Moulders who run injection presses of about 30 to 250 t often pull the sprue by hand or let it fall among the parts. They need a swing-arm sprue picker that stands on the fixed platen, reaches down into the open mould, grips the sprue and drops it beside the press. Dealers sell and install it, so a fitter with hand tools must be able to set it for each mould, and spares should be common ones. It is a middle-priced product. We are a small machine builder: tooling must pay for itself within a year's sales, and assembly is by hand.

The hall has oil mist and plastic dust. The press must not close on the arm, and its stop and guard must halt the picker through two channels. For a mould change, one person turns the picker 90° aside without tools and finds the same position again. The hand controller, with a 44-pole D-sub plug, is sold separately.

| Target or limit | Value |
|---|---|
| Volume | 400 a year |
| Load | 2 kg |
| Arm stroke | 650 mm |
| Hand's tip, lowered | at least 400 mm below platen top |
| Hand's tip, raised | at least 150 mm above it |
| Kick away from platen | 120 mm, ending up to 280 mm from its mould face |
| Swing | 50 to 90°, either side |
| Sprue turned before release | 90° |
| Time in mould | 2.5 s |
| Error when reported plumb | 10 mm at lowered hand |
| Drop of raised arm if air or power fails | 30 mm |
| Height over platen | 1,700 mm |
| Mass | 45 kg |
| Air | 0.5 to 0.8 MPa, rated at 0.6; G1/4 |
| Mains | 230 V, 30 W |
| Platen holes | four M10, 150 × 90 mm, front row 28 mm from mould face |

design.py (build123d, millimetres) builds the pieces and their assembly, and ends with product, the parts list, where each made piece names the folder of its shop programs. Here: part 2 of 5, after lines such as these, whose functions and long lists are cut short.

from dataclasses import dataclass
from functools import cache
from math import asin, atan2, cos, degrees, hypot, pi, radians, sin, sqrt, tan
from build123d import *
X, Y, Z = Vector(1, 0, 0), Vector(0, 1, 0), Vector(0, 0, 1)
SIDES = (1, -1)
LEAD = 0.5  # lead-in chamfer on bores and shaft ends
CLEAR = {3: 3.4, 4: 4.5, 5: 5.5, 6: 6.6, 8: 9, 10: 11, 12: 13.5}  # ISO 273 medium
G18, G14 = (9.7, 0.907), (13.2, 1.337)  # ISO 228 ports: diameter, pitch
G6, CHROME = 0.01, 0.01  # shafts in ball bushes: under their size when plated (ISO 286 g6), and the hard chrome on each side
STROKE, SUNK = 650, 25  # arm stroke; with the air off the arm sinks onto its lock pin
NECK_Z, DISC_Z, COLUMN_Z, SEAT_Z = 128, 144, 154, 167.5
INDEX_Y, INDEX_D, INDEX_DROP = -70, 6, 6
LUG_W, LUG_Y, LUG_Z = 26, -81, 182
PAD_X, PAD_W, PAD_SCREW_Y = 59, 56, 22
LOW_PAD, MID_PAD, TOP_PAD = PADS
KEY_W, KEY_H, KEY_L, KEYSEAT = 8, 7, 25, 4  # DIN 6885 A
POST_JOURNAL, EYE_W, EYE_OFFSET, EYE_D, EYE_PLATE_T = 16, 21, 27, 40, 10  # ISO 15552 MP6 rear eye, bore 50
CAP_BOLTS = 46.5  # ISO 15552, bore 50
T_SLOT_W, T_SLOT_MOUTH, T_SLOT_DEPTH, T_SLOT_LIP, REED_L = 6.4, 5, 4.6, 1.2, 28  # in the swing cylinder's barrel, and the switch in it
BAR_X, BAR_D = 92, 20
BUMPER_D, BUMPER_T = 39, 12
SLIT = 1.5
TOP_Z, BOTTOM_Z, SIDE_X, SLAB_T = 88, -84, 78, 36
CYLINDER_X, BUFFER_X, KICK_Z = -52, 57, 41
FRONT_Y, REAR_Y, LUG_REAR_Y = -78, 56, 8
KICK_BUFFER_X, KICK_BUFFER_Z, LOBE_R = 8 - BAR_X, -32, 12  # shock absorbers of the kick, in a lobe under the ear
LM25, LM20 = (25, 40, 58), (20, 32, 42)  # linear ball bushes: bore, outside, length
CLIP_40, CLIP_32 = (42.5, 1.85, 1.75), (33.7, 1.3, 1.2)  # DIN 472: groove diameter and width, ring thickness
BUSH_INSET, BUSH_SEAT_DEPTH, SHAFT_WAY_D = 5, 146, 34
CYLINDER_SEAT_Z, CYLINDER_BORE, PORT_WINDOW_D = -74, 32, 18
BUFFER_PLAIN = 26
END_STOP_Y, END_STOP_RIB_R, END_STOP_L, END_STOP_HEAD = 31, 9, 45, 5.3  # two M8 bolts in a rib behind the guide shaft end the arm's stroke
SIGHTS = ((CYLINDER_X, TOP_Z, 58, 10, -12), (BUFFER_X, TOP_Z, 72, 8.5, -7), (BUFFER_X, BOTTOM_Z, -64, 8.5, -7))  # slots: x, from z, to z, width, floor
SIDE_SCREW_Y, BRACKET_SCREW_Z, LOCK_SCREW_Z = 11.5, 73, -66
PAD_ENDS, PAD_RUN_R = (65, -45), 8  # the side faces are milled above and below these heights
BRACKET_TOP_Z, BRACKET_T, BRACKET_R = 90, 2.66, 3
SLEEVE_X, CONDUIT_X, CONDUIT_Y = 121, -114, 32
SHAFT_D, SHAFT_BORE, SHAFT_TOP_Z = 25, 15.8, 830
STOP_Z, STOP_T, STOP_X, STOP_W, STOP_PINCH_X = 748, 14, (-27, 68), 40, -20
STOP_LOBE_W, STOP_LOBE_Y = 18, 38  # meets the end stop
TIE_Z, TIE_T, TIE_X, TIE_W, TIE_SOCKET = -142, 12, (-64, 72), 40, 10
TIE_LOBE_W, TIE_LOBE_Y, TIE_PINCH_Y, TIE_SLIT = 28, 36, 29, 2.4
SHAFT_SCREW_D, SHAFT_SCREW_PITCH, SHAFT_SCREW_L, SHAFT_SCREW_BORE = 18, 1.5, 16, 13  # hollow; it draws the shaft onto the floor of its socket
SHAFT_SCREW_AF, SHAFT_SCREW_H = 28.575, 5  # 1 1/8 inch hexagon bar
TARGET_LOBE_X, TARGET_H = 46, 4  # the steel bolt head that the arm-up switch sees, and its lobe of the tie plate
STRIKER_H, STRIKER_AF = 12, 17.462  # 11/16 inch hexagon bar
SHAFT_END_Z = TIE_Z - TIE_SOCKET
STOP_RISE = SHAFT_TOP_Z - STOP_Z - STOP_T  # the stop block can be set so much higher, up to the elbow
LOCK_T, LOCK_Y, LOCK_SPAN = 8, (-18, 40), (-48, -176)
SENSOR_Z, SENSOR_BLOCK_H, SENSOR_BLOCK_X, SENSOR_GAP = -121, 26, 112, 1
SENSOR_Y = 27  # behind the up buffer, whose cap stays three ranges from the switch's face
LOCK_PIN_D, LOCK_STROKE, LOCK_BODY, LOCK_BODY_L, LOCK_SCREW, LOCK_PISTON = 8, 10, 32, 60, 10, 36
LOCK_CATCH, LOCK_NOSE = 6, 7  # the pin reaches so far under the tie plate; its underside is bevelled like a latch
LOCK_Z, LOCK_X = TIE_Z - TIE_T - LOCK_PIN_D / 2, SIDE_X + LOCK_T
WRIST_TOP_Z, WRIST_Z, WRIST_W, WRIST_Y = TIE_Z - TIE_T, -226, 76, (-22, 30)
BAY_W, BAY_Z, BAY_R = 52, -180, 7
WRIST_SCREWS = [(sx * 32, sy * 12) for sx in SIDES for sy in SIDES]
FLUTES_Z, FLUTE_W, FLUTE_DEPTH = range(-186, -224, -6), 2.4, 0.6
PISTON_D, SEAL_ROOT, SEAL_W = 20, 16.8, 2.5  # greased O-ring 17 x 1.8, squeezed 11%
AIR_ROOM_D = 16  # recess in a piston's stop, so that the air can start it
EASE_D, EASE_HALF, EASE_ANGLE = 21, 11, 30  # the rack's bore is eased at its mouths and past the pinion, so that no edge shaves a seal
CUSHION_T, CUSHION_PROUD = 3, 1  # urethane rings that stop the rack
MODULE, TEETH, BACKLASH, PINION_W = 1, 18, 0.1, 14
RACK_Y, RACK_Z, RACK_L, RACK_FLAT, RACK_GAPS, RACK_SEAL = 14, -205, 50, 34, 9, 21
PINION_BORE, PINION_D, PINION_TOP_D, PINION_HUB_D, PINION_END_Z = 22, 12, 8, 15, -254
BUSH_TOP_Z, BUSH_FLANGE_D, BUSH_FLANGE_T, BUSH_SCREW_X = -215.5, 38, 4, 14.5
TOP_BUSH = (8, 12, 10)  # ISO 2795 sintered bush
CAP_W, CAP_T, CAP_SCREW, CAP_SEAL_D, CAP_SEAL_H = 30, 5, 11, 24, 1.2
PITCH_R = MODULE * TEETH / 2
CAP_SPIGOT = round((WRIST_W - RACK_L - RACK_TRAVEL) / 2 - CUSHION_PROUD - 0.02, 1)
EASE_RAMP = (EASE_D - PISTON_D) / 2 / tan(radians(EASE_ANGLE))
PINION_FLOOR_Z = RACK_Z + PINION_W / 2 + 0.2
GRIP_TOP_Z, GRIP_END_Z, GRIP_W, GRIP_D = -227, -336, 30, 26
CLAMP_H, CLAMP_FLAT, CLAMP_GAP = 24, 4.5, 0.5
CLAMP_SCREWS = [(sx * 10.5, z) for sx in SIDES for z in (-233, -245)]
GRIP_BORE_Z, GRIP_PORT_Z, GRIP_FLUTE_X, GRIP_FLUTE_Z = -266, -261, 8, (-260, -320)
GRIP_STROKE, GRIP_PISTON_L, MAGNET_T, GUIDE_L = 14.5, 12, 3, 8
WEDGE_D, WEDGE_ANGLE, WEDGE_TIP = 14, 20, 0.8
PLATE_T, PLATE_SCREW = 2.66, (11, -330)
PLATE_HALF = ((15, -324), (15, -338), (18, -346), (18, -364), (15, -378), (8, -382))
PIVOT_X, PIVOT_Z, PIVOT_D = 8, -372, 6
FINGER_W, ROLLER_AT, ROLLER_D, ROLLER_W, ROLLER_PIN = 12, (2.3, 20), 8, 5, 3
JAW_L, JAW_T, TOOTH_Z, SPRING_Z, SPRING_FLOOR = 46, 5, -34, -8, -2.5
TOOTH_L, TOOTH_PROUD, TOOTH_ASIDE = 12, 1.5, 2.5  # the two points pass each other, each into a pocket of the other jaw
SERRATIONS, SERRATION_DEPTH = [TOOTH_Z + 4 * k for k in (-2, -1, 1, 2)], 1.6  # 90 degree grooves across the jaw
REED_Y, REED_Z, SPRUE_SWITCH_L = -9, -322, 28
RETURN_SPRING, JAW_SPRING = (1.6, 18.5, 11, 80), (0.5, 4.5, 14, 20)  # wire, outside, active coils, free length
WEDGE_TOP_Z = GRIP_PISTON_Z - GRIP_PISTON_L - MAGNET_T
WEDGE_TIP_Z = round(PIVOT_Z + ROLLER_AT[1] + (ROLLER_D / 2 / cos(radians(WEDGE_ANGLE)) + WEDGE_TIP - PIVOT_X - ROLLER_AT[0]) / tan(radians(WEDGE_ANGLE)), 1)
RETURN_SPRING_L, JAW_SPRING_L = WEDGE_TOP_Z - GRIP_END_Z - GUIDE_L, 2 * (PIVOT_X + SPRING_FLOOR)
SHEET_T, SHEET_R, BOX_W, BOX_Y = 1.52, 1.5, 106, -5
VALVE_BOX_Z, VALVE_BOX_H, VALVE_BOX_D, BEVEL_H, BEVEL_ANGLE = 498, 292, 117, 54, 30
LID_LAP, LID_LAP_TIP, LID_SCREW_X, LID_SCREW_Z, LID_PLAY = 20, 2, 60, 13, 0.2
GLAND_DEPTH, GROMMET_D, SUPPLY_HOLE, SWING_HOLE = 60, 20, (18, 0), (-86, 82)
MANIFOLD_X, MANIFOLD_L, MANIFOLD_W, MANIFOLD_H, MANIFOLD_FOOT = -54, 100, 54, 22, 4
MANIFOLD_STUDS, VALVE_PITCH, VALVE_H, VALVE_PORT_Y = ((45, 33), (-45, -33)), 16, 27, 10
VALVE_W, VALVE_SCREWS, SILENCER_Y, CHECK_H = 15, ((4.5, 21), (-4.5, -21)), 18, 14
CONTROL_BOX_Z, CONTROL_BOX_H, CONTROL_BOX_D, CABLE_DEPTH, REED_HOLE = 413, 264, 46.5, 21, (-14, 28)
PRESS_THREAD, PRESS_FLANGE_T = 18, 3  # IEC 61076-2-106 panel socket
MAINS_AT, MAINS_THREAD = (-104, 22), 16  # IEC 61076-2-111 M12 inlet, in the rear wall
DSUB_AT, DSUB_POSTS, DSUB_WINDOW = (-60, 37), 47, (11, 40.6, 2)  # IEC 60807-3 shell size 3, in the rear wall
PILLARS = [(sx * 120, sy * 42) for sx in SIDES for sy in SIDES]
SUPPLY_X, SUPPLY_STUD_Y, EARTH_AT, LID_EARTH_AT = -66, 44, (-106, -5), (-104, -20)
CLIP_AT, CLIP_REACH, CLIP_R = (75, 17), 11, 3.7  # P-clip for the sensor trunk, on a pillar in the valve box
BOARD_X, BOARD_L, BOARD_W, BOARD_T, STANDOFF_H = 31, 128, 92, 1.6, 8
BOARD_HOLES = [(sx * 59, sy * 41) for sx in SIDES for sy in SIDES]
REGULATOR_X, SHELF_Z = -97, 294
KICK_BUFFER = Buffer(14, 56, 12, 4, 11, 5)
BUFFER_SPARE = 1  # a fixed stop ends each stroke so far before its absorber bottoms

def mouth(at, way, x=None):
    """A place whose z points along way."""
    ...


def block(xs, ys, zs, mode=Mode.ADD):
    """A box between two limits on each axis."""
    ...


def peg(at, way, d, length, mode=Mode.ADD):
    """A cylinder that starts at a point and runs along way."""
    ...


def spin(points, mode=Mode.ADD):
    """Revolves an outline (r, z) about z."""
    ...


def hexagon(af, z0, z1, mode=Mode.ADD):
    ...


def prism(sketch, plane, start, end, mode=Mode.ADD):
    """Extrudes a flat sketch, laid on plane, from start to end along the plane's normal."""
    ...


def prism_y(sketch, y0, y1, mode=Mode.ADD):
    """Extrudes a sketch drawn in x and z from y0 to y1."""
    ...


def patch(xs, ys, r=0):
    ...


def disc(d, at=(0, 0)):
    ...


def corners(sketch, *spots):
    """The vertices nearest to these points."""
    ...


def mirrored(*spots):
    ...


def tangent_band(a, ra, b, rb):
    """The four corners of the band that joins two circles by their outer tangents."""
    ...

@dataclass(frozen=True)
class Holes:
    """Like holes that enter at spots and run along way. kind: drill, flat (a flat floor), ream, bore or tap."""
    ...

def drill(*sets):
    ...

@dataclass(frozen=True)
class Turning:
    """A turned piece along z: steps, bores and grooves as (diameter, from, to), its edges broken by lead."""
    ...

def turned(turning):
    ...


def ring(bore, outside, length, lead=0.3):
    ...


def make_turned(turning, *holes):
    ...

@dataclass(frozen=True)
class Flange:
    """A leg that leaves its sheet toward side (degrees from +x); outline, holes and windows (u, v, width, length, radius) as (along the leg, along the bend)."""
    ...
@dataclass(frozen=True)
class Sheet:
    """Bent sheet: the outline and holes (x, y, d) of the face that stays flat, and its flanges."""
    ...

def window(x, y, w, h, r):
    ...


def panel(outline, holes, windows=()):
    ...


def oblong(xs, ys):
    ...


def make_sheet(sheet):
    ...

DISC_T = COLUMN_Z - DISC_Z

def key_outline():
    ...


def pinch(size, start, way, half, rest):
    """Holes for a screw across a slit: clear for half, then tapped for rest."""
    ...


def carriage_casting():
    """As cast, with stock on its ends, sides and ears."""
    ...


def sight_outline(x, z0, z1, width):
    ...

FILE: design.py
def side_pads():
    """What is milled off the sides, above and below the ears."""
    reach = 2 * PAD_RUN_R
    with BuildSketch() as sketch:
        for s, z0, z1 in ((1, PAD_ENDS[0], TOP_Z + reach), (-1, PAD_ENDS[0], TOP_Z + reach), (1, PAD_ENDS[1], BOTTOM_Z - reach)):
            with Locations((s * (SIDE_X + PAD_RUN_R), (z0 + z1) / 2)):
                SlotCenterToCenter(abs(z1 - z0), reach, rotation=90)
    return sketch.sketch


def buffer_holes(z, way, length):
    """A plain mouth, then M20 x 1.5 down to the given length."""
    return [Holes("tap", 20, length, way, [(BUFFER_X, 0, z)], through=True, fine=1.5), Holes("flat", 20.5, BUFFER_PLAIN, way, [(BUFFER_X, 0, z)], lead=LEAD)]


CARRIAGE_H, EAR_L = TOP_Z - BOTTOM_Z, REAR_Y - FRONT_Y
NOSE_D, NOSE_PITCH = 22, 1.5  # ISO 6432
ARM_PORT_Z = CYLINDER_SEAT_Z + 12
CARRIAGE_TOP_HOLES = [
    Holes("bore", LM25[1], BUSH_SEAT_DEPTH, -Z, [(0, 0, TOP_Z)], lead=LEAD),
    Holes("flat", CYLINDER_BORE, TOP_Z - CYLINDER_SEAT_Z, -Z, [(CYLINDER_X, 0, TOP_Z)], lead=LEAD),
    *buffer_holes(TOP_Z, -Z, CARRIAGE_H / 2),
]
CARRIAGE_BOTTOM_HOLES = [
    Holes("flat", SHAFT_WAY_D, CARRIAGE_H - BUSH_SEAT_DEPTH, Z, [(0, 0, BOTTOM_Z)], through=True, lead=LEAD),
    Holes("drill", NOSE_D + 0.5, CYLINDER_SEAT_Z - BOTTOM_Z, Z, [(CYLINDER_X, 0, BOTTOM_Z)], through=True),
    *buffer_holes(BOTTOM_Z, Z, CARRIAGE_H / 2),
]
CARRIAGE_FRONT_HOLES = [
    Holes("bore", LM20[1], EAR_L, Y, [(s * BAR_X, FRONT_Y, 0) for s in SIDES], through=True, lead=LEAD),
    Holes("drill", 16, LUG_REAR_Y - FRONT_Y, Y, [(s * BAR_X, FRONT_Y, KICK_Z) for s in SIDES], through=True),
    Holes("tap", NOSE_D, 20, Y, [(-BAR_X, FRONT_Y, KICK_Z)], fine=NOSE_PITCH),
    Holes("flat", PORT_WINDOW_D, 14, Y, [(CYLINDER_X, -24, ARM_PORT_Z)]),
]
KICK_BUFFER_PROUD = BUMPER_T - KICK_BUFFER.cap_h - BUFFER_SPARE  # of its body, over the ear's face
KICK_BUFFER_ENDS = ((REAR_Y, Y), (FRONT_Y, -Y))
KICK_BUFFER_HOLES = [Holes("tap", KICK_BUFFER.d, KICK_BUFFER.length - KICK_BUFFER_PROUD + 3, -out, [(KICK_BUFFER_X, y, KICK_BUFFER_Z)], fine=1.5) for y, out in KICK_BUFFER_ENDS]
CARRIAGE_SIDE_HOLES = [Holes("tap", 5, depth, X * -s, [(s * SIDE_X, y * SIDE_SCREW_Y, z) for z in heights for y in SIDES])
                       for s, depth, heights in ((1, 10, (BRACKET_SCREW_Z, LOCK_SCREW_Z)), (-1, 9, (BRACKET_SCREW_Z,)))]
END_STOP_HOLES = [Holes("tap", 8, 22, way, [(0, END_STOP_Y, z)]) for z, way in ((TOP_Z, -Z), (BOTTOM_Z, Z))]
# Circlip grooves: where each begins, the way it runs, and its ring
ARM_GROOVE = ((0, 0, TOP_Z - BUSH_INSET), Z, CLIP_40)
KICK_GROOVES = [((s * BAR_X, y, 0), way, CLIP_32) for y, way in ((FRONT_Y + BUSH_INSET, -Y), (REAR_Y - BUSH_INSET, Y)) for s in SIDES]


def make_carriage():
    with BuildPart() as part:
        add(carriage_casting())
        block((-2 * BAR_X, 2 * BAR_X), (FRONT_Y, REAR_Y), (BOTTOM_Z, TOP_Z), Mode.INTERSECT)
        prism_y(side_pads(), -SLAB_T / 2 - 1, SLAB_T / 2 + 1, Mode.SUBTRACT)
        drill(*CARRIAGE_TOP_HOLES, *CARRIAGE_BOTTOM_HOLES, *CARRIAGE_FRONT_HOLES, *KICK_BUFFER_HOLES, *CARRIAGE_SIDE_HOLES, *END_STOP_HOLES)
        for start, way, (d, width, _) in (ARM_GROOVE, *KICK_GROOVES):
            peg(start, way, d, width, Mode.SUBTRACT)
        for x, z0, z1, width, floor in SIGHTS:
            prism_y(sight_outline(x, z0, z1, width), FRONT_Y, floor, Mode.SUBTRACT)
    return part.part


BUSH_SPACER = ring(34, LM25[1] - 0.3, BUSH_SEAT_DEPTH - BUSH_INSET - 2 * LM25[2])
KICK_SPACER_L = EAR_L - 2 * BUSH_INSET - 2 * LM20[2]
KICK_SPACER = ring(27, LM20[1] - 0.3, KICK_SPACER_L)


def make_bush_spacer():
    return make_turned(BUSH_SPACER)


def make_kick_spacer():
    return make_turned(KICK_SPACER)


def gland_bracket(reach, across, hole, at):
    """A shelf for a gland, with a leg that is screwed to the carriage's side. Its x runs outward from that side."""
    outer, drop = BRACKET_T + BRACKET_R, BRACKET_TOP_Z - PAD_ENDS[0]
    (y0, y1), nip = across, 6
    shelf = [(outer, y0), (reach - nip, y0), (reach, y0 + nip), (reach, y1 - nip), (reach - nip, y1), (outer, y1)]
    screws = [(BRACKET_TOP_Z - BRACKET_SCREW_Z - outer, s * SIDE_SCREW_Y, CLEAR[5]) for s in SIDES]
    return Sheet(BRACKET_T, BRACKET_R, shelf, [(*at, hole)], [Flange(180, -outer, (-y1, -y0), oblong((0, drop - outer), (-y1, -y0)), screws)])


SLEEVE_BRACKET = gland_bracket(59, (-19, 19), 20.5, (SLEEVE_X - SIDE_X, 0))
CONDUIT_BRACKET = gland_bracket(60, (-19, CONDUIT_Y + 24), 32.5, (-CONDUIT_X - SIDE_X, CONDUIT_Y))


def make_sleeve_bracket():
    return make_sheet(SLEEVE_BRACKET)


def make_conduit_bracket():
    return make_sheet(CONDUIT_BRACKET)


def lock_bracket_outline():
    """Seen from the front: a bar with a block for the arm-up switch."""
    top, bottom = SENSOR_Z + SENSOR_BLOCK_H / 2, SENSOR_Z - SENSOR_BLOCK_H / 2
    with BuildSketch() as sketch:
        add(patch((SIDE_X, LOCK_X), LOCK_SPAN))
        add(patch((SIDE_X, SENSOR_BLOCK_X), (bottom, top)))
        fillet(corners(sketch, (LOCK_X, top), (LOCK_X, bottom)), 6.5)
        fillet(corners(sketch, (SENSOR_BLOCK_X, top), (SENSOR_BLOCK_X, bottom)), 2)
    return sketch.sketch


LOCK_SCREWS = [(s * LOCK_SCREW, LOCK_Z - s * LOCK_SCREW) for s in SIDES]
LOCK_BRACKET_HOLES = [
    Holes("drill", CLEAR[5], LOCK_T, X, [(SIDE_X, s * SIDE_SCREW_Y, LOCK_SCREW_Z) for s in SIDES], through=True),
    Holes("drill", CLEAR[4], LOCK_T, X, [(SIDE_X, y, z) for y, z in LOCK_SCREWS], through=True),
    Holes("drill", LOCK_PIN_D + 0.3, LOCK_T, X, [(SIDE_X, 0, LOCK_Z)], through=True),
    Holes("tap", 18, SENSOR_BLOCK_X - SIDE_X, X, [(SIDE_X, SENSOR_Y, SENSOR_Z)], through=True, fine=1),
]


def make_lock_bracket():
    with BuildPart() as part:
        prism_y(lock_bracket_outline(), *LOCK_Y)
        drill(*LOCK_BRACKET_HOLES)
    return part.part


# ---------------------------------------------------------------- arm

SHAFT_L = SHAFT_TOP_Z - SHAFT_END_Z
GUIDE_SHAFT = Turning([(SHAFT_D - G6 - 2 * CHROME, 0, SHAFT_L)], [(SHAFT_BORE, 0, SHAFT_L)], lead=0.4)
ELBOW_THREAD = Holes("tap", 18, 14, -Z, [(0, 0, SHAFT_L)], fine=1.5)
SHAFT_END_THREAD = Holes("tap", SHAFT_SCREW_D, SHAFT_SCREW_L + 2, Z, [(0, 0, 0)], fine=SHAFT_SCREW_PITCH)
SHAFT_SCREW = Turning([(SHAFT_SCREW_D, -SHAFT_SCREW_L, 0), (SHAFT_SCREW_AF / cos(pi / 6), 0, SHAFT_SCREW_H)], [(SHAFT_SCREW_BORE, -SHAFT_SCREW_L, SHAFT_SCREW_H)],
                      [(SHAFT_SCREW_D - 2.2, -2.5, 0)])


def make_guide_shaft():
    return make_turned(GUIDE_SHAFT, ELBOW_THREAD, SHAFT_END_THREAD)


def make_tube_bush():
    """Lines the hollow screw, and keeps the tubes off its edges."""
    return make_stack((SHAFT_SCREW_BORE, -SHAFT_SCREW_H - SHAFT_SCREW_L - 1, 0), (SHAFT_SCREW_BORE + 3, 0, 1), bore=SHAFT_SCREW_BORE - 2)


def make_shaft_screw():
    with BuildPart() as part:
        turned(SHAFT_SCREW)
        hexagon(SHAFT_SCREW_AF, -SHAFT_SCREW_L, SHAFT_SCREW_H, Mode.INTERSECT)
    return part.part


def stop_block_outline():
    with BuildSketch() as sketch:
        add(patch(STOP_X, (-STOP_W / 2, STOP_W / 2), 2))
        add(patch((-STOP_LOBE_W / 2, STOP_LOBE_W / 2), (0, STOP_LOBE_Y), 2))
        fillet(corners(sketch, *mirrored((STOP_LOBE_W / 2, STOP_W / 2))), 7)
    return sketch.sketch


STOP_SINK = 6
STOP_BORE = Holes("bore", SHAFT_D + 0.01, STOP_T, -Z, [(0, 0, STOP_T)], through=True, lead=LEAD)
STOP_PINCH = [*pinch(5, (STOP_PINCH_X, -STOP_W / 2, STOP_T / 2), Y, STOP_W / 2, STOP_W / 2), Holes("flat", 9.5, STOP_SINK, Y, [(STOP_PINCH_X, -STOP_W / 2, STOP_T / 2)])]


def make_stop_block():
    with BuildPart() as part:
        prism(stop_block_outline(), Plane.XY, 0, STOP_T)
        drill(STOP_BORE, *STOP_PINCH)
        block((STOP_X[0], 0), (-SLIT / 2, SLIT / 2), (0, STOP_T), Mode.SUBTRACT)
    return part.part


TARGET_X = TIE_X[1] - TARGET_H


def tie_plate_outline():
    """With two lobes at the rear: one for the pinch screw, one for the switch's target."""
    w, lobe, (left, right) = TIE_W / 2, TIE_LOBE_W / 2, TIE_X
    rounds = {(left, -w): 6, (right, -w): 6, (right, w - 8): 6, (TARGET_X, w - 1): 4.2, (TARGET_X, TIE_LOBE_Y): 2, (TARGET_LOBE_X, TIE_LOBE_Y): 2, (TARGET_LOBE_X, w): 4.2,
              (lobe, w): 4.2, (lobe, TIE_LOBE_Y): 2, (-lobe, TIE_LOBE_Y): 2, (-lobe, w): 4.2, (left, w): 6}
    with BuildSketch() as sketch:
        Polygon(*rounds, align=None)
        for spot, r in rounds.items():
            fillet(corners(sketch, spot), r)
    return sketch.sketch


TIE_HOLES = [
    Holes("drill", SHAFT_SCREW_D + 0.5, TIE_T, -Z, [(0, 0, TIE_T)], through=True),
    Holes("bore", SHAFT_D + 0.01, TIE_SOCKET, -Z, [(0, 0, TIE_T)], lead=LEAD),
    Holes("drill", 10.5, TIE_T, -Z, [(CYLINDER_X, 0, TIE_T)], through=True),
    Holes("tap", 8, TIE_T, -Z, [(BUFFER_X, 0, TIE_T)], through=True),
    Holes("drill", CLEAR[4], TIE_T, -Z, [(x, y, TIE_T) for x, y in WRIST_SCREWS], through=True),
]
TIE_PINCH = [Holes("drill", CLEAR[5], TIE_LOBE_W / 2, X, [(-TIE_LOBE_W / 2, TIE_PINCH_Y, TIE_T / 2)]),
             Holes("tap", 5, (TIE_LOBE_W - TIE_SLIT) / 2, X, [(TIE_SLIT / 2, TIE_PINCH_Y, TIE_T / 2)], through=True)]
TARGET_THREAD = Holes("tap", 6, 14, -X, [(TARGET_X, SENSOR_Y, TIE_T / 2)])


def make_tie_plate():
    with BuildPart() as part:
        prism(tie_plate_outline(), Plane.XY, 0, TIE_T)
        drill(*TIE_HOLES, *TIE_PINCH, TARGET_THREAD)
        block((-TIE_SLIT / 2, TIE_SLIT / 2), (0, TIE_LOBE_Y), (0, TIE_T), Mode.SUBTRACT)
    return part.part


STRIKER = Turning([(8, -11, 0), (STRIKER_AF / cos(pi / 6), 0, STRIKER_H)], grooves=[(6.2, -2, 0)])


def make_striker():
    with BuildPart() as part:
        turned(STRIKER)
        hexagon(STRIKER_AF, -STRIKER_H, STRIKER_H, Mode.INTERSECT)
    return part.part


# ---------------------------------------------------------------- wrist


def wrist_outline():
    """Seen from the front: two cheeks, and the bay in which the tubes leave the shaft."""
    with BuildSketch() as sketch:
        add(patch((-WRIST_W / 2, WRIST_W / 2), (WRIST_Z, WRIST_TOP_Z)))
        add(patch((-BAY_W / 2, BAY_W / 2), (BAY_Z, WRIST_TOP_Z + 2 * BAY_R), BAY_R), mode=Mode.SUBTRACT)
    return sketch.sketch


CAP_SCREWS = [(a * CAP_SCREW, b * CAP_SCREW) for a in SIDES for b in SIDES]
BUSH_SEAT_Z = WRIST_Z + BUSH_FLANGE_T
WRIST_BOTTOM_HOLES = [
    Holes("flat", BUSH_FLANGE_D + 0.2, BUSH_FLANGE_T, Z, [(0, 0, WRIST_Z)]),
    Holes("bore", PINION_BORE, PINION_FLOOR_Z - BUSH_SEAT_Z, Z, [(0, 0, BUSH_SEAT_Z)]),
    Holes("ream", TOP_BUSH[1] - 0.03, BAY_Z - PINION_FLOOR_Z, Z, [(0, 0, PINION_FLOOR_Z)], through=True),
    Holes("tap", 3, 7, Z, [(s * BUSH_SCREW_X, 0, BUSH_SEAT_Z) for s in SIDES]),
]
WRIST_TOP_HOLES = Holes("tap", 4, 10, -Z, [(x, y, WRIST_TOP_Z) for x, y in WRIST_SCREWS])
RACK_BORE = Holes("ream", PISTON_D, WRIST_W, -X, [(WRIST_W / 2, RACK_Y, RACK_Z)], through=True)
WRIST_END_HOLES = {s: [Holes("flat", CAP_SEAL_D, CAP_SEAL_H, X * -s, [(s * WRIST_W / 2, RACK_Y, RACK_Z)]),
                       Holes("tap", 3, 7, X * -s, [(s * WRIST_W / 2, RACK_Y + y, RACK_Z + z) for y, z in CAP_SCREWS])] for s in SIDES}


def bore_easing():
    """Along z: a lead-in at each mouth of the rack's bore, and a relief with ramps where the pinion breaks in."""
    r, eased, floor = PISTON_D / 2, EASE_D / 2, WRIST_W / 2 - CAP_SEAL_H
    half = [(eased, EASE_HALF), (r, EASE_HALF + EASE_RAMP), (r, floor - EASE_RAMP), (eased, floor), (0, floor)]
    with BuildPart() as part:
        spin([(x, -z) for x, z in half[::-1]] + half)
    return part.part


def make_wrist_housing():
    easing = bore_easing()
    with BuildPart() as part:
        prism_y(wrist_outline(), *WRIST_Y)
        for z in FLUTES_Z:
            block((-WRIST_W, WRIST_W), (WRIST_Y[0], WRIST_Y[0] + FLUTE_DEPTH), (z - FLUTE_W / 2, z + FLUTE_W / 2), Mode.SUBTRACT)
        drill(*WRIST_BOTTOM_HOLES, WRIST_TOP_HOLES, RACK_BORE, *WRIST_END_HOLES[1], *WRIST_END_HOLES[-1])
        with Locations(mouth((0, RACK_Y, RACK_Z), X)):
            add(easing, mode=Mode.SUBTRACT)
    return part.part


def cap_outline():
    return patch((-CAP_W / 2, CAP_W / 2), (-CAP_W / 2, CAP_W / 2), 3)


CAP_SPIGOT_D = PISTON_D - 0.1
CAP_RECESS = Holes("flat", AIR_ROOM_D, CUSHION_T - CUSHION_PROUD, -Z, [(0, 0, CAP_SPIGOT)])
CAP_HOLES = [
    Holes("drill", CLEAR[3], CAP_T, Z, [(x, y, -CAP_T) for x, y in CAP_SCREWS], through=True),
    Holes("tap", 5, CAP_T + CAP_SPIGOT, Z, [(0, 0, -CAP_T)], through=True),
]


def make_wrist_cap():
    """Its spigot points along z and holds the cushion that stops the rack piston."""
    with BuildPart() as part:
        prism(cap_outline(), Plane.XY, -CAP_T, 0)
        peg((0, 0, 0), Z, CAP_SPIGOT_D, CAP_SPIGOT)
        chamfer(part.faces().sort_by(Axis.Z)[-1].edges(), LEAD)
        drill(*CAP_HOLES, CAP_RECESS)
    return part.part


RACK_PITCH_LINE, RACK_PHASE = RACK_Y - PITCH_R, pi * MODULE / 4
RACK_PISTON = Turning([(PISTON_D - 0.08, -RACK_L / 2, RACK_L / 2)], grooves=[(SEAL_ROOT, s * RACK_SEAL - SEAL_W / 2, s * RACK_SEAL + SEAL_W / 2) for s in SIDES])


def make_rack_piston():
    """Along z, with its teeth toward x."""
    slope, half, tip, root = tan(radians(20)), pi * MODULE / 4 + BACKLASH / 2, RACK_PITCH_LINE + MODULE, RACK_PITCH_LINE - 1.25 * MODULE
    with BuildPart() as part:
        turned(RACK_PISTON)
        block((tip, PISTON_D), (-PISTON_D, PISTON_D), (-RACK_FLAT / 2, RACK_FLAT / 2), Mode.SUBTRACT)
        with BuildSketch(Plane.XZ):
            with Locations((0, RACK_PHASE)), GridLocations(0, pi * MODULE, 1, RACK_GAPS):
                Polygon(*((x, s * (half + (x - RACK_PITCH_LINE) * slope)) for x, s in ((root, -1), (tip, -1), (tip, 1), (root, 1))), align=None)
        extrude(amount=PISTON_D, both=True, mode=Mode.SUBTRACT)
    return part.part


def gear_outline():
    """Involute teeth of 20 degrees, the first one on +x."""
    base, tip, root = PITCH_R * cos(radians(20)), PITCH_R + MODULE, PITCH_R - 1.25 * MODULE
    involute = lambda r: sqrt((r / base) ** 2 - 1) - atan2(sqrt((r / base) ** 2 - 1), 1)
    half = lambda r: (pi * MODULE - 2 * BACKLASH) / (4 * PITCH_R) + involute(PITCH_R) - involute(max(r, base))
    at = lambda r, a: (r * cos(a), r * sin(a))
    radii = [base + (tip - base) * k / 4 for k in range(5)]
    with BuildSketch() as sketch:
        with BuildLine():
            for k in range(TEETH):
                a, step = 2 * pi * k / TEETH, 2 * pi / TEETH
                for s in SIDES:
                    Line(at(root, a + s * half(root)), at(base, a + s * half(base)))
                    Spline(*(at(r, a + s * half(r)) for r in radii))
                ThreePointArc(at(tip, a - half(tip)), at(tip, a), at(tip, a + half(tip)))
                ThreePointArc(at(root, a + half(root)), at(root, a + step / 2), at(root, a + step - half(root)))
        make_face()
    return sketch.sketch


TEETH_Z = (RACK_Z - PINION_W / 2, RACK_Z + PINION_W / 2)
PINION_FLAT_Z = (GRIP_TOP_Z - CLAMP_H - 0.1, GRIP_TOP_Z + 0.5)  # the clamp cap sits between its shoulders
PINION_SHAFT = Turning([(PINION_D - 0.04, PINION_END_Z, BUSH_TOP_Z + 0.1), (PINION_HUB_D, BUSH_TOP_Z + 0.1, TEETH_Z[0]),
                        (2 * (PITCH_R + MODULE), *TEETH_Z), (PINION_TOP_D - 0.04, TEETH_Z[1], PINION_FLOOR_Z + TOP_BUSH[2])], lead=0.3)


def make_pinion_shaft():
    with BuildPart() as part:
        turned(PINION_SHAFT)
        with BuildSketch() as gaps:
            Circle(PINION_BORE / 2)
            add(gear_outline(), mode=Mode.SUBTRACT)
        prism(gaps.sketch, Plane.XY, *TEETH_Z, Mode.SUBTRACT)
        block((-PINION_D, PINION_D), (-PINION_D, -CLAMP_FLAT), PINION_FLAT_Z, Mode.SUBTRACT)
    return part.part


WRIST_BUSH = Turning([(BUSH_FLANGE_D, 0, BUSH_FLANGE_T), (PINION_BORE - 0.03, BUSH_FLANGE_T, BUSH_TOP_Z - WRIST_Z)], [(PINION_D, 0, BUSH_TOP_Z - WRIST_Z)], lead=0.3)
WRIST_BUSH_HOLES = Holes("drill", CLEAR[3], BUSH_FLANGE_T, Z, [(s * BUSH_SCREW_X, 0, 0) for s in SIDES], through=True, lead=1.66)


def make_wrist_bush():
    return make_turned(WRIST_BUSH, WRIST_BUSH_HOLES)


# ---------------------------------------------------------------- gripper

CLAMP_FACE_Y = CLAMP_GAP - CLAMP_FLAT
GRIP_TOP_HOLE = Holes("bore", PINION_D, GRIP_TOP_Z - PINION_END_Z, -Z, [(0, 0, GRIP_TOP_Z)], lead=LEAD)
GRIP_END_HOLES = [Holes("bore", PISTON_D, GRIP_BORE_Z - GRIP_END_Z, Z, [(0, 0, GRIP_END_Z)], lead=LEAD), Holes("flat", AIR_ROOM_D, 8, Z, [(0, 0, GRIP_BORE_Z)])]
GRIP_CLAMP_HOLES = Holes("tap", 4, GRIP_D / 2 - CLAMP_FACE_Y, Y, [(x, CLAMP_FACE_Y, z) for x, z in CLAMP_SCREWS], through=True)
GRIP_PLATE_HOLES = {s: Holes("tap", 3, 6, Y * -s, [(x, s * GRIP_D / 2, z) for x, z in mirrored(PLATE_SCREW)]) for s in SIDES}
GRIP_SIDE_HOLES = [
    Holes("tap", 5, (GRIP_W - AIR_ROOM_D) / 2 + 1, X, [(-GRIP_W / 2, 0, GRIP_PORT_Z)], through=True),
    Holes("tap", 3, 5, X, [(-GRIP_W / 2, REED_Y, REED_Z)]),
    Holes("drill", 2, GRIP_W / 2 - 8, X, [(-GRIP_W / 2, 0, GRIP_END_Z + GUIDE_L + 8)], through=True),  # vent
]


def grip_flutes():
    with BuildSketch() as sketch:
        with Locations(mirrored((GRIP_FLUTE_X, sum(GRIP_FLUTE_Z) / 2))):
            SlotCenterToCenter(GRIP_FLUTE_Z[0] - GRIP_FLUTE_Z[1], FLUTE_W, rotation=90)
    return sketch.sketch


def gripper_outline():
    return patch((-GRIP_W / 2, GRIP_W / 2), (GRIP_END_Z, GRIP_TOP_Z))


def make_gripper_body():
    with BuildPart() as part:
        prism_y(gripper_outline(), -GRIP_D / 2, GRIP_D / 2)
        drill(GRIP_TOP_HOLE)
        block((-GRIP_W, GRIP_W), (-GRIP_D, CLAMP_FACE_Y), (GRIP_TOP_Z - CLAMP_H - CLAMP_GAP, GRIP_TOP_Z), Mode.SUBTRACT)
        prism_y(grip_flutes(), -GRIP_D, FLUTE_DEPTH - GRIP_D / 2, Mode.SUBTRACT)
        drill(*GRIP_END_HOLES, GRIP_CLAMP_HOLES, *GRIP_PLATE_HOLES.values(), *GRIP_SIDE_HOLES)
    return part.part


CLAMP_T = GRIP_D / 2 - CLAMP_FLAT
CLAMP_HOLES = Holes("drill", CLEAR[4], CLAMP_T, -Z, [(x, z - GRIP_TOP_Z, CLAMP_T) for x, z in CLAMP_SCREWS], through=True)


def clamp_outline():
    return patch((-GRIP_W / 2, GRIP_W / 2), (-CLAMP_H, 0), 1)


def make_clamp_cap():
    with BuildPart() as part:
        prism(clamp_outline(), Plane.XY, 0, CLAMP_T)
        drill(CLAMP_HOLES)
    return part.part


GRIP_SEAL_Z = GRIP_PISTON_L / 2 + 1
GRIP_PISTON = Turning([(PISTON_D - 0.08, 0, GRIP_PISTON_L)], grooves=[(SEAL_ROOT, GRIP_SEAL_Z - SEAL_W / 2, GRIP_SEAL_Z + SEAL_W / 2)])
GRIP_PISTON_THREAD = Holes("tap", 5, 7, Z, [(0, 0, 0)])


def make_gripper_piston():
    return make_turned(GRIP_PISTON, GRIP_PISTON_THREAD)


WEDGE_L = WEDGE_TOP_Z - WEDGE_TIP_Z

WEDGE = Turning([(WEDGE_D - 0.08, 0, WEDGE_L), (5, WEDGE_L, WEDGE_L + MAGNET_T + 5.5)], lead=0.3)
WEDGE_RISE = (WEDGE_D / 2 + 1 - WEDGE_TIP) / tan(radians(WEDGE_ANGLE))


def make_wedge():
    with BuildPart() as part:
        turned(WEDGE)
        for s in SIDES:
            flank = panel([(s * WEDGE_TIP, 0), (s * (WEDGE_D / 2 + 1), 0), (s * (WEDGE_D / 2 + 1), WEDGE_RISE)][::s], ())
            prism_y(flank, -WEDGE_D, WEDGE_D, Mode.SUBTRACT)
    return part.part


WEDGE_GUIDE = ring(WEDGE_D, PISTON_D + 0.04, GUIDE_L)
ROLLER = ring(ROLLER_PIN + 0.03, ROLLER_D, ROLLER_W, 0.2)
COLLAR = ring(PIVOT_D + 0.1, 10, (GRIP_D - FINGER_W) / 2 - 0.1, 0.2)
PIVOT_PIN = Turning([(PIVOT_D - 0.04, 0, GRIP_D)], lead=0.3)
PIN_THREADS = [Holes("tap", 3, 7, Z, [(0, 0, 0)]), Holes("tap", 3, 7, -Z, [(0, 0, GRIP_D)])]


def make_wedge_guide():
    return make_turned(WEDGE_GUIDE)


def make_roller():
    return make_turned(ROLLER)


def make_collar():
    return make_turned(COLLAR)


def make_pivot_pin():
    return make_turned(PIVOT_PIN, *PIN_THREADS)


def finger_outline():
    """About its pivot, x outward: the tail with the roller above, the jaw below."""
    (rx, rz), face, cheek = ROLLER_AT, -PIVOT_X, ROLLER_D / 2 - 0.6
    points = [(face, -JAW_L), (face + JAW_T, -JAW_L), (face + JAW_T, -22), (0, -12), (6, -3), (7, 10), (12, rz - 3), (12, rz + cheek),
              (rx - cheek, rz + cheek), (rx - cheek, rz - 5), (-6, 2), (-6, -14), (face, -19)]
    with BuildSketch() as sketch:
        Polygon(*points, align=None)
        for k, r in ((1, 2), (2, 12), (3, 12), (4, 6), (5, 6), (6, 4), (7, 3), (8, cheek), (9, 6), (10, 6), (11, 6)):
            fillet(corners(sketch, points[k]), r)
    return sketch.sketch


FORK_W, FORK_Z = ROLLER_W + 0.2, ROLLER_AT[1] - ROLLER_D / 2 - 1
FINGER_HOLES = [
    Holes("ream", PIVOT_D, FINGER_W, -Z, [(0, 0, FINGER_W / 2)], through=True, lead=0.3),
    Holes("ream", ROLLER_PIN - 0.02, FINGER_W, -Z, [(*ROLLER_AT, FINGER_W / 2)], through=True),
]
JAW_HOLES = [
    Holes("flat", JAW_SPRING[1] + 1, PIVOT_X + SPRING_FLOOR, X, [(-PIVOT_X, SPRING_Z, 0)]),
    Holes("tap", 3, JAW_T, X, [(-PIVOT_X, TOOTH_Z, TOOTH_ASIDE)], through=True),
    Holes("flat", CLEAR[3], TOOTH_PROUD + 0.5, X, [(-PIVOT_X, TOOTH_Z, -TOOTH_ASIDE)]),
]


def serrations():
    with BuildSketch() as sketch:
        with Locations([(-PIVOT_X, z) for z in SERRATIONS]):
            RegularPolygon(SERRATION_DEPTH, 4)
    return sketch.sketch


def make_finger():
    with BuildPart() as part:
        prism(finger_outline(), Plane.XY, -FINGER_W / 2, FINGER_W / 2)
        block((-JAW_L, JAW_L), (FORK_Z, JAW_L), (-FORK_W / 2, FORK_W / 2), Mode.SUBTRACT)
        prism(serrations(), Plane.XY, -FINGER_W, FINGER_W, Mode.SUBTRACT)
        drill(*FINGER_HOLES, *JAW_HOLES)
    return part.part


PLATE_HOLES = mirrored(PLATE_SCREW, (PIVOT_X, PIVOT_Z))


def side_plate_outline():
    with BuildSketch() as sketch:
        Polygon(*((-x, z) for x, z in PLATE_HALF), *PLATE_HALF[::-1], align=None)
        fillet(sketch.vertices(), 3)
        with Locations(PLATE_HOLES):
            Circle(3.2 / 2, mode=Mode.SUBTRACT)
    return sketch.sketch


def make_side_plate():
    with BuildPart() as part:
        prism(side_plate_outline(), Plane.XY, 0, PLATE_T)
    return part.part


def make_spring(spring, length):
    wire, outside = spring[:2]
    return make_turned(ring(outside - 2 * wire, outside, length, 0))


def make_return_spring():
    return make_spring(RETURN_SPRING, RETURN_SPRING_L)


def make_jaw_spring():
    return make_spring(JAW_SPRING, JAW_SPRING_L)


# ---------------------------------------------------------------- boxes

BEND = SHEET_T + SHEET_R
BOX_HALF = BOX_W / 2


def tray(height, end_depth, wall, holes, top=(), bottom=(), left=(), right=(), windows=()):
    """A back with four walls; the long ones cover the edges of the short ones. Wall outlines, holes and the right wall's windows are given as (depth, along)."""
    x, y = height / 2 - BEND, BOX_HALF - BEND
    leg = lambda points: [(depth - BEND, *rest) for depth, *rest in points]
    end = leg(oblong((BEND, end_depth), (-y - 1, y + 1)))
    return Sheet(SHEET_T, SHEET_R, oblong((-x, x), (-y, y)), holes, [
        Flange(0, x, (-y, y), end, leg(top)), Flange(180, x, (-y, y), end, leg(bottom)),
        Flange(90, y, (-x, x), leg(wall), leg(left)), Flange(270, y, (-x, x), leg(wall), leg(right), windows=leg(windows))])


def pad_holes(centre, y, pads):
    """Holes in a box's back for its screws on the column's pads, and for the cable way."""
    return [(z - centre, y + s * PAD_SCREW_Y, CLEAR[6]) for z in pads for s in SIDES] + [(TOP_PAD - centre, y, GROMMET_D)]


BEVEL_D = BEVEL_H * tan(radians(BEVEL_ANGLE))
LID_FLAT = VALVE_BOX_H / 2 - BEVEL_H
WALL_D, SHOULDER_D = VALVE_BOX_D - SHEET_T - 1.5, VALVE_BOX_D - BEVEL_D - SHEET_T - 1
VALVE_WALL = [(BEND, -VALVE_BOX_H / 2), (SHOULDER_D, -VALVE_BOX_H / 2), (WALL_D, -LID_FLAT - 0.9), (WALL_D, LID_FLAT + 0.9), (SHOULDER_D, VALVE_BOX_H / 2), (BEND, VALVE_BOX_H / 2)]
VALVE_BOX = tray(VALVE_BOX_H, SHOULDER_D, VALVE_WALL,
                 pad_holes(VALVE_BOX_Z, -BOX_Y, (MID_PAD, TOP_PAD)) + [(MANIFOLD_X + x, y, 4) for x, y in MANIFOLD_STUDS] + [(*CLIP_AT, 4)],
                 top=[(GLAND_DEPTH, 0, 32.5)], bottom=[(SUPPLY_HOLE[0], -SUPPLY_HOLE[1], GROMMET_D)],
                 left=[(SWING_HOLE[1], -SWING_HOLE[0], GROMMET_D), *((VALVE_BOX_D - LID_SCREW_Z, s * LID_SCREW_X, 5.4) for s in SIDES)])


def make_valve_box():
    return make_sheet(VALVE_BOX)


def valve_lid():
    x, y = LID_FLAT - BEND * tan(radians(BEVEL_ANGLE / 2)), BOX_HALF + LID_PLAY - SHEET_R
    flap = oblong((0, BEVEL_H / cos(radians(BEVEL_ANGLE)) - 0.5), (-BOX_HALF, BOX_HALF))
    slope = LID_LAP - BEND - LID_LAP_TIP
    tip = LID_FLAT + slope / tan(radians(BEVEL_ANGLE))
    end = [(0, LID_FLAT), (slope, tip), (LID_LAP - BEND, tip)]  # the laps run out along the bevels
    lap = [(u, -v) for u, v in end] + end[::-1]
    return Sheet(SHEET_T, SHEET_R, oblong((-x, x), (-y, y)), (), [
        Flange(90, y, (3 - x, x - 3), lap, [(LID_SCREW_Z - BEND, s * LID_SCREW_X, CLEAR[4]) for s in SIDES]), Flange(270, y, (3 - x, x - 3), lap),
        Flange(0, x, (-y, y), flap, angle=BEVEL_ANGLE), Flange(180, x, (-y, y), flap, angle=BEVEL_ANGLE)])


def make_valve_lid():
    return make_sheet(valve_lid())


CONTROL_BOX = tray(CONTROL_BOX_H, CONTROL_BOX_D, oblong((BEND, CONTROL_BOX_D), (-CONTROL_BOX_H / 2, CONTROL_BOX_H / 2)),
                   pad_holes(CONTROL_BOX_Z, BOX_Y, (LOW_PAD, TOP_PAD)) + [(x, y, 4) for x, y in (*PILLARS, EARTH_AT)]
                   + [(SUPPLY_X, s * SUPPLY_STUD_Y, 3) for s in SIDES] + [(BOARD_X + x, y, 4.2) for x, y in BOARD_HOLES],
                   bottom=[(CABLE_DEPTH, 0, PRESS_THREAD + 0.2)],
                   right=[(*REED_HOLE[::-1], GROMMET_D), (*MAINS_AT[::-1], MAINS_THREAD + 0.2), *((DSUB_AT[1], DSUB_AT[0] + s * DSUB_POSTS / 2, 3.2) for s in SIDES)],
                   windows=[(*DSUB_AT[::-1], *DSUB_WINDOW)])


def make_control_box():
    return make_sheet(CONTROL_BOX)


def control_lid_outline():
    with BuildSketch() as sketch:
        RectangleRounded(CONTROL_BOX_H, BOX_W, 2)
        with Locations(PILLARS):
            Circle(CLEAR[4] / 2, mode=Mode.SUBTRACT)
        add(disc(4, LID_EARTH_AT), mode=Mode.SUBTRACT)
    return sketch.sketch


def make_control_lid():
    with BuildPart() as part:
        prism(control_lid_outline(), Plane.XY, 0, SHEET_T)
    return part.part


SHELF_BEND, SHELF_HOLE_X = BRACKET_T + BRACKET_R, -REGULATOR_X - PAD_X
REGULATOR_BRACKET = Sheet(BRACKET_T, BRACKET_R, [(SHELF_BEND, -30), (16, -30), (30, -19), (SHELF_HOLE_X + 19, -19), (SHELF_HOLE_X + 19, 19), (30, 19), (16, 30), (SHELF_BEND, 30)],
                          [(SHELF_HOLE_X, 0, 28.5)],
                          [Flange(180, -SHELF_BEND, (-30, 30), oblong((0, 28 - SHELF_BEND), (-30, 30)), [(LOW_PAD - SHELF_Z - SHELF_BEND, s * PAD_SCREW_Y, CLEAR[6]) for s in SIDES])])


def make_regulator_bracket():
    return make_sheet(REGULATOR_BRACKET)


def make_interface_board():
    with BuildPart() as part:
        with BuildSketch():
            Rectangle(BOARD_L, BOARD_W)
            with Locations(BOARD_HOLES):
                Circle(3.2 / 2, mode=Mode.SUBTRACT)
        extrude(amount=BOARD_T)
    return part.part


# ---------------------------------------------------------------- bought parts

CAP_HEADS = {3: (5.5, 2.5), 4: (7, 3), 5: (8.5, 4), 6: (10, 5), 8: (13, 6), 10: (16, 8), 12: (18, 10)}  # ISO 4762: head, key
BUTTON_HEADS = {3: (5.7, 1.65, 2), 4: (7.6, 2.2, 2.5), 10: (17.5, 5.5, 6)}  # ISO 7380: head, height, key
SUNK_HEADS = {3: (6.72, 1.86, 2), 5: (11.2, 3.1, 3)}  # ISO 10642: head, height, key


def screw_shank(d, length):
    tip = min(0.12 * d, 0.6)
    return [(0, -length), (d / 2 - tip, -length), (d / 2, tip - length)]


def make_cap_screw(d, length):
    head, key = CAP_HEADS[d]
    with BuildPart() as part:
        spin([*screw_shank(d, length), (d / 2, 0), (head / 2, 0), (head / 2, 0.9 * d), (head / 2 - 0.1 * d, d), (0, d)])
        hexagon(key, 0.45 * d, d, Mode.SUBTRACT)
    return part.part


def make_button_screw(d, length):
    head, height, key = BUTTON_HEADS[d]
    with BuildPart() as part:
        with BuildSketch(Plane.XZ):
            with BuildLine():
                Polyline((0.2 * head, height), (0, height), *screw_shank(d, length), (d / 2, 0), (head / 2, 0), (head / 2, 0.15 * height))
                RadiusArc((head / 2, 0.15 * height), (0.2 * head, height), -0.6 * head)
            make_face()
        revolve(axis=Axis.Z)
        hexagon(key, 0.35 * height, height, Mode.SUBTRACT)
    return part.part


def make_sunk_screw(d, length):
    head, height, key = SUNK_HEADS[d]
    with BuildPart() as part:
        spin([*screw_shank(d, length), (d / 2, -height), (head / 2, 0), (0, 0)])
        hexagon(key, -0.7 * height, 0, Mode.SUBTRACT)
    return part.part


def make_set_screw(d, length):
    with BuildPart() as part:
        spin([*screw_shank(d, length), (d / 2, 0), (0, 0)])
        hexagon(d / 2, -2 * d / 3, 0, Mode.SUBTRACT)
    return part.part


def make_pointed_screw(d, length):
    """ISO 4027: a set screw with a cone point of 90 degrees."""
    with BuildPart() as part:
        spin([(0, -length), (0.1, -length), (d / 2, d / 2 - 0.1 - length), (d / 2, 0), (0, 0)])
        hexagon(d / 2, -2 * d / 3, 0, Mode.SUBTRACT)
    return part.part


def make_hexagon_bolt(d, length, af, height):
    with BuildPart() as part:
        spin([*screw_shank(d, length), (d / 2, 0), (0, 0)])
        hexagon(af, 0, height)
    return part.part


def make_nut(d, af, height):
    corner, edge = af / 2 / cos(pi / 6), min(0.06 * af, height / 4)
    with BuildPart() as part:
        spin([(d / 2, 0), (af / 2, 0), (corner + 0.01, edge), (corner + 0.01, height - edge), (af / 2, height), (d / 2, height)])
        hexagon(af, 0, height, Mode.INTERSECT)
    return part.part


def make_washer(bore, outside, t):
    return make_turned(ring(bore, outside, t, 0))


def make_dowel(d, length):
    return make_turned(Turning([(d, 0, length)], lead=0.1 * d))


def make_stack(*steps, bore=0):
    """A round part from steps (diameter, from, to)."""
    return make_turned(Turning(steps, [(bore, steps[0][1], steps[-1][2])] if bore else (), lead=0))


def make_o_ring(bore, cord):
    with BuildPart() as part:
        Torus((bore + cord) / 2, cord / 2)
    return part.part


def make_inner_ring(bearing):
    return make_turned(ring(bearing[0], bearing[1], bearing[3], 0))


def make_outer_ring(bearing):
    """With balls and seals."""
    return make_turned(Turning([(bearing[2], 0, bearing[3])], [(bearing[1] + 0.2, 0, bearing[3])], lead=0.3))


def make_key():
    with BuildPart() as part:
        prism(key_outline(), Plane.XY, 0, KEY_H)
    return part.part


def make_ball_bush(size):
    bore, outside, length = size
    return make_turned(Turning([(outside, 0, length)], [(bore, 0, length)], [(outside - 1.5, z, z + 1.6) for z in (0.14 * length, 0.86 * length - 1.6)]))


def make_circlip(clip):
    groove, _, t = clip
    with BuildPart() as part:
        with BuildSketch():
            Circle(groove / 2)
            with Locations((1, 0)):
                Circle(groove / 2 - 2.6, mode=Mode.SUBTRACT)
            with Locations([(groove / 2 - 4.2, s * 5.5) for s in SIDES]):
                Circle(2.4)
                Circle(1, mode=Mode.SUBTRACT)
            with Locations((groove / 2, 0)):
                Rectangle(12, 7, mode=Mode.SUBTRACT)
        extrude(amount=t)
    return part.part


def lever(hub_d, hub_h, length, width, rise):
    """The hub above z = 0 and a handle along x that rises away from the work."""
    spin([(0, 0), (0.36 * hub_d, 0), (0.36 * hub_d, 0.25 * hub_h), (hub_d / 2, 0.3 * hub_h), (hub_d / 2, 0.9 * hub_h), (0.4 * hub_d, hub_h), (0, hub_h)])
    with BuildSketch() as handle:
        root, tip = (0, 0.7 * hub_h), (length, 0.7 * hub_h + rise)
        Polygon(*tangent_band(root, 0.24 * hub_h, tip, 0.15 * hub_h), align=None)
        add(disc(0.3 * hub_h, tip))
    prism_y(handle.sketch, -width / 2, width / 2)


def make_lock_lever():
    with BuildPart() as part:
        lever(32, 32, 104, 10, 8)
        spin([*screw_shank(16, 50), (8, 0), (0, 0)])
    return part.part


def make_clamp_lever():
    with BuildPart() as part:
        lever(18, 27, 64, 9, 13)
        spin([*screw_shank(6, 50), (3, 0), (0, 0)])
    return part.part


PLUNGER_L, RING_D = LUG_Z - COLUMN_Z, 22


def make_plunger_body():
    with BuildPart() as part:
        turned(Turning([(12, 0, PLUNGER_L + 2)], [(INDEX_D + 0.05, 0, PLUNGER_L + 2)]))
        block((-6, 6), (-0.8, 0.8), (PLUNGER_L + 0.5, PLUNGER_L + 2), Mode.SUBTRACT)
    return part.part


def make_plunger_pin():
    """With its pull ring."""
    top = PLUNGER_L + 2
    with BuildPart() as part:
        turned(Turning([(INDEX_D, -DISC_T - INDEX_DROP, top), (8, top, top + 7)]))
        with Locations(mouth((0, 0, top + 4 + RING_D / 2), Y)):
            Torus(RING_D / 2 - 0.5, 1)
    return part.part


@dataclass(frozen=True)
class AirCylinder:
    """An air cylinder: z runs from its front face to the rear, the ports look along x."""

    bore: float
    tube: float
    cap_d: float
    cap_l: float
    length: float
    nose_d: float
    nose_l: float
    rod: float
    thread: tuple  # diameter, pitch, length
    piston: float
    stroke: float
    port: tuple = (*G18, 7)  # diameter, pitch, depth
    port_insets: tuple = (12, 14)

    @property
    def front(self):
        """Where the piston ends its stroke."""
        return self.length - self.cap_l - self.piston - self.stroke

    @property
    def seat(self):
        return self.cap_d / 2 - 1

    @property
    def ports(self):
        return self.port_insets[0], self.length - self.port_insets[1]


CYLINDER_SPARE = 5  # the pistons of kick and arm stay so far from their caps, wherever the stops are set
SWING_CYLINDER = AirCylinder(50, 62, 64, 36, 206, 40, 28, 20, (16, 1.5, 32), 34, 100, (*G14, 9), (18, 18))  # ISO 15552, square
KICK_CYLINDER = AirCylinder(32, 36, 42, 30, 296, NOSE_D, 26, 12, (10, 1.25, 22), 21, 215)
ARM_CYLINDER = AirCylinder(25, 30, 31, 32, 822, NOSE_D, 20, 10, (10, 1.25, 38), 30, STROKE + STOP_RISE + 2 * CYLINDER_SPARE)


def air_ways(c):
    rear, (thread, _, depth) = c.length - c.cap_l, c.port
    peg((0, 0, c.front), Z, c.bore, rear - c.front, Mode.SUBTRACT)
    peg((0, 0, -c.nose_l), Z, c.rod + 0.05, c.front + c.nose_l, Mode.SUBTRACT)
    peg((0, 0, 6), Z, c.rod + 3, c.front - 6, Mode.SUBTRACT)
    peg((0, 0, rear), Z, c.rod, c.cap_l - 8, Mode.SUBTRACT)
    for z in c.ports:
        peg((c.seat, 0, z), X, round(thread) + 6, 2, Mode.SUBTRACT)
        peg((c.seat, 0, z), -X, thread, depth, Mode.SUBTRACT)
        peg((c.seat, 0, z), -X, 4, c.seat, Mode.SUBTRACT)


def barrel(c):
    rear = c.length - c.cap_l
    turned(Turning([(c.nose_d, -c.nose_l, 0), (c.cap_d, 0, c.cap_l), (c.tube, c.cap_l, rear), (c.cap_d, rear, c.length)], lead=0.4))
    air_ways(c)


T_SLOT_FLOOR, T_SLOT_ENTRY = SWING_CYLINDER.tube / 2 - T_SLOT_DEPTH, SWING_CYLINDER.length / 2


def make_swing_barrel():
    """With a cushion needle beside each port, a switch slot along z in the +y face, and the rear eye."""
    c = SWING_CYLINDER
    rear, eye_z, slot = c.length - c.cap_l, c.length + EYE_OFFSET, (-T_SLOT_W / 2, T_SLOT_W / 2)
    with BuildPart() as part:
        for width, r, z0, z1 in ((c.cap_d, 6, 0, c.cap_l), (c.tube, 9, c.cap_l, rear), (c.cap_d, 6, rear, c.length), (c.tube, 6, c.length, c.length + EYE_PLATE_T)):
            prism(window(0, 0, width, width, r), Plane.XY, z0, z1)
        peg((0, 0, 0), -Z, c.nose_d, c.nose_l)
        air_ways(c)
        block((-7.5, 7.5), (-EYE_D / 2, EYE_D / 2), (c.length, eye_z))
        peg((-7.5, 0, eye_z), X, EYE_D, 15)
        peg((-EYE_W / 2, 0, eye_z), X, POST_JOURNAL + 5, EYE_W)
        peg((-EYE_W / 2, 0, eye_z), X, POST_JOURNAL, EYE_W, Mode.SUBTRACT)
        block(slot, (T_SLOT_FLOOR, c.tube / 2 - T_SLOT_LIP), (c.cap_l, rear), Mode.SUBTRACT)
        block((-T_SLOT_MOUTH / 2, T_SLOT_MOUTH / 2), (T_SLOT_FLOOR, c.tube), (c.cap_l, rear), Mode.SUBTRACT)
        block(slot, (T_SLOT_FLOOR, c.tube), (T_SLOT_ENTRY - REED_L / 2 - 1, T_SLOT_ENTRY + REED_L / 2 + 1), Mode.SUBTRACT)
        drill(Holes("flat", 8, 3, -X, [(c.cap_d / 2, 17, z) for z in c.ports]),
              Holes("flat", 8, 16, Z, [(a * CAP_BOLTS / 2, b * CAP_BOLTS / 2, 0) for a in SIDES for b in SIDES]))
    return part.part


def make_kick_barrel():
    c = KICK_CYLINDER
    with BuildPart() as part:
        barrel(c)
        peg((0, 0, c.length), -Z, 18, 0.5, Mode.SUBTRACT)
        drill(Holes("flat", 5, 5, -Z, [(13.5 * cos(radians(a)), 13.5 * sin(radians(a)), c.length) for a in range(45, 360, 90)]))  # for a pin spanner
    return part.part


def make_arm_barrel():
    with BuildPart() as part:
        barrel(ARM_CYLINDER)
    return part.part


def make_rod(c, length):
    """From its threaded tip at z = 0 to the piston, with seal grooves."""
    d, _, run = c.thread
    steps = [(d, 0, run), (c.rod, run, length)] if c.rod > d else [(d, 0, length)]
    return make_turned(Turning([*steps, (c.bore - 0.05, length, length + c.piston)], grooves=[(c.bore - 4, length + z, length + z + 3) for z in (3, c.piston - 6)]))


VALVE_OUTLET, VALVE_REACH = 16, 20  # flow control: height and reach of its tube socket


def make_flow_control(tube, thread=G18):
    """Banjo fitting with a needle; its hexagon lies above the swivelling banjo, where a spanner has room."""
    banjo = round(thread[0]) + 4
    with BuildPart() as part:
        turned(Turning([(thread[0], -6, 0), (banjo, 0, 23), (5, 23, 33), (11, 33, 38)]))
        hexagon(banjo - 1, 23, 28)
        hexagon(9, 28, 31)
        peg((0, 0, VALVE_OUTLET), X, tube + 5, VALVE_REACH)
        peg((VALVE_REACH, 0, VALVE_OUTLET), -X, tube, 8, Mode.SUBTRACT)
    return part.part


def make_top_flow_control():
    """The same with its needle in line with the tube."""
    with BuildPart() as part:
        turned(Turning([(G18[0], -6, 0), (14, 0, 14)]))
        with Locations(mouth((0, 0, 8.5), X)):
            add(make_stack((9, -34, -28), (4, -28, -25), (10, -25, -21), (14, -21, 12)))
        peg((12, 0, 8.5), -X, 8, 4, Mode.SUBTRACT)
    return part.part


def make_elbow(thread, run, body, height, reach, tube):
    """Push-in elbow: its stud points to -z and its socket along x."""
    with BuildPart() as part:
        turned(Turning([(thread, -run, 0), (body, 0, height + body / 2)], lead=0.4))
        peg((0, 0, height), X, body - 0.5, reach)
        peg((reach, 0, height), -X, tube, 4, Mode.SUBTRACT)
    return part.part


def make_wrist_flow_control():
    """The small elbow with a needle in line with its tube."""
    with BuildPart() as part:
        add(make_elbow(*SMALL_ELBOW))
        with Locations(mouth((0, 0, SMALL_ELBOW[3]), -X)):
            add(make_stack((8, 0, 12), (6, 12, 14), (2.5, 14, 17), (5.5, 17, 21)))
    return part.part


def make_cushion():
    """A ring with an air slot across its face."""
    with BuildPart() as part:
        turned(ring(8, AIR_ROOM_D, CUSHION_T, 0))
        block((-AIR_ROOM_D, AIR_ROOM_D), (-1, 1), (CUSHION_T - CUSHION_PROUD, CUSHION_T), Mode.SUBTRACT)
    return part.part


def make_straight(thread, run, af, height, tube):
    """Push-in fitting or plug along z."""
    with BuildPart() as part:
        turned(Turning([(thread, -run, 0), (af - 2, 0, height)], [(tube / 2, -run, height - 4), (tube, height - 4, height)], lead=0.3))
        hexagon(af, 0, 5)
        peg((0, 0, 0), Z, tube / 2, 5, Mode.SUBTRACT)
    return part.part


def make_branch():
    """Plug-in Y piece."""
    with BuildPart() as part:
        peg((0, 0, -5), Z, 6, 5)
        with BuildSketch():
            SlotCenterToCenter(8, 9.5)
        extrude(amount=18)
        for s, d in ((1, 4), (-1, 6)):
            peg((s * 4, 0, 18), -Z, d, 4, Mode.SUBTRACT)
    return part.part


def make_check_valve():
    """Plugs into both outlets of the gripper valve: one feeds it, the other opens it. Its own outlet is in the middle."""
    with BuildPart() as part:
        block((-5, 5), (-VALVE_PORT_Y - 6, VALVE_PORT_Y + 6), (0, CHECK_H))
        for s in SIDES:
            peg((0, s * VALVE_PORT_Y, -5), Z, 4, 5)
        peg((0, 0, CHECK_H), -Z, 4, 4, Mode.SUBTRACT)
    return part.part


def make_buffer(b):
    """Its face is z = 0; the body lies below."""
    with BuildPart() as part:
        turned(Turning([(b.d, -b.length, 0)]))
        peg((0, 0, 0), -Z, b.rod + 0.05, b.stroke + 16, Mode.SUBTRACT)
    return part.part


def make_buffer_rod(b):
    return make_turned(Turning([(b.rod, -15, b.stroke), (b.cap_d, b.stroke, b.stroke + b.cap_h)], lead=b.rod / 6))


LOCK_PORT_Z = LOCK_PISTON + 2


def make_lock_body():
    """Compact cylinder, along z from its mounting face."""
    half = LOCK_BODY / 2
    with BuildPart() as part:
        with BuildSketch():
            RectangleRounded(LOCK_BODY, LOCK_BODY, 3)
            with Locations([(s * 6.5, k * half) for s in SIDES for k in SIDES]):
                Rectangle(3.5, 5, mode=Mode.SUBTRACT)
        extrude(amount=LOCK_BODY_L)
        peg((0, 0, 0), Z, LOCK_PIN_D + 0.05, LOCK_BODY_L, Mode.SUBTRACT)
        peg((0, 0, LOCK_PISTON), Z, 20, LOCK_STROKE + 10, Mode.SUBTRACT)
        peg((half, 0, LOCK_PORT_Z), -X, 5, 6, Mode.SUBTRACT)
        drill(Holes("flat", 4, 12, Z, [(z - LOCK_Z, -y, 0) for y, z in LOCK_SCREWS]))
    return part.part


LOCK_REACH, LOCK_TAIL = LOCK_X - TIE_X[1] + LOCK_CATCH, LOCK_BODY_L + 6
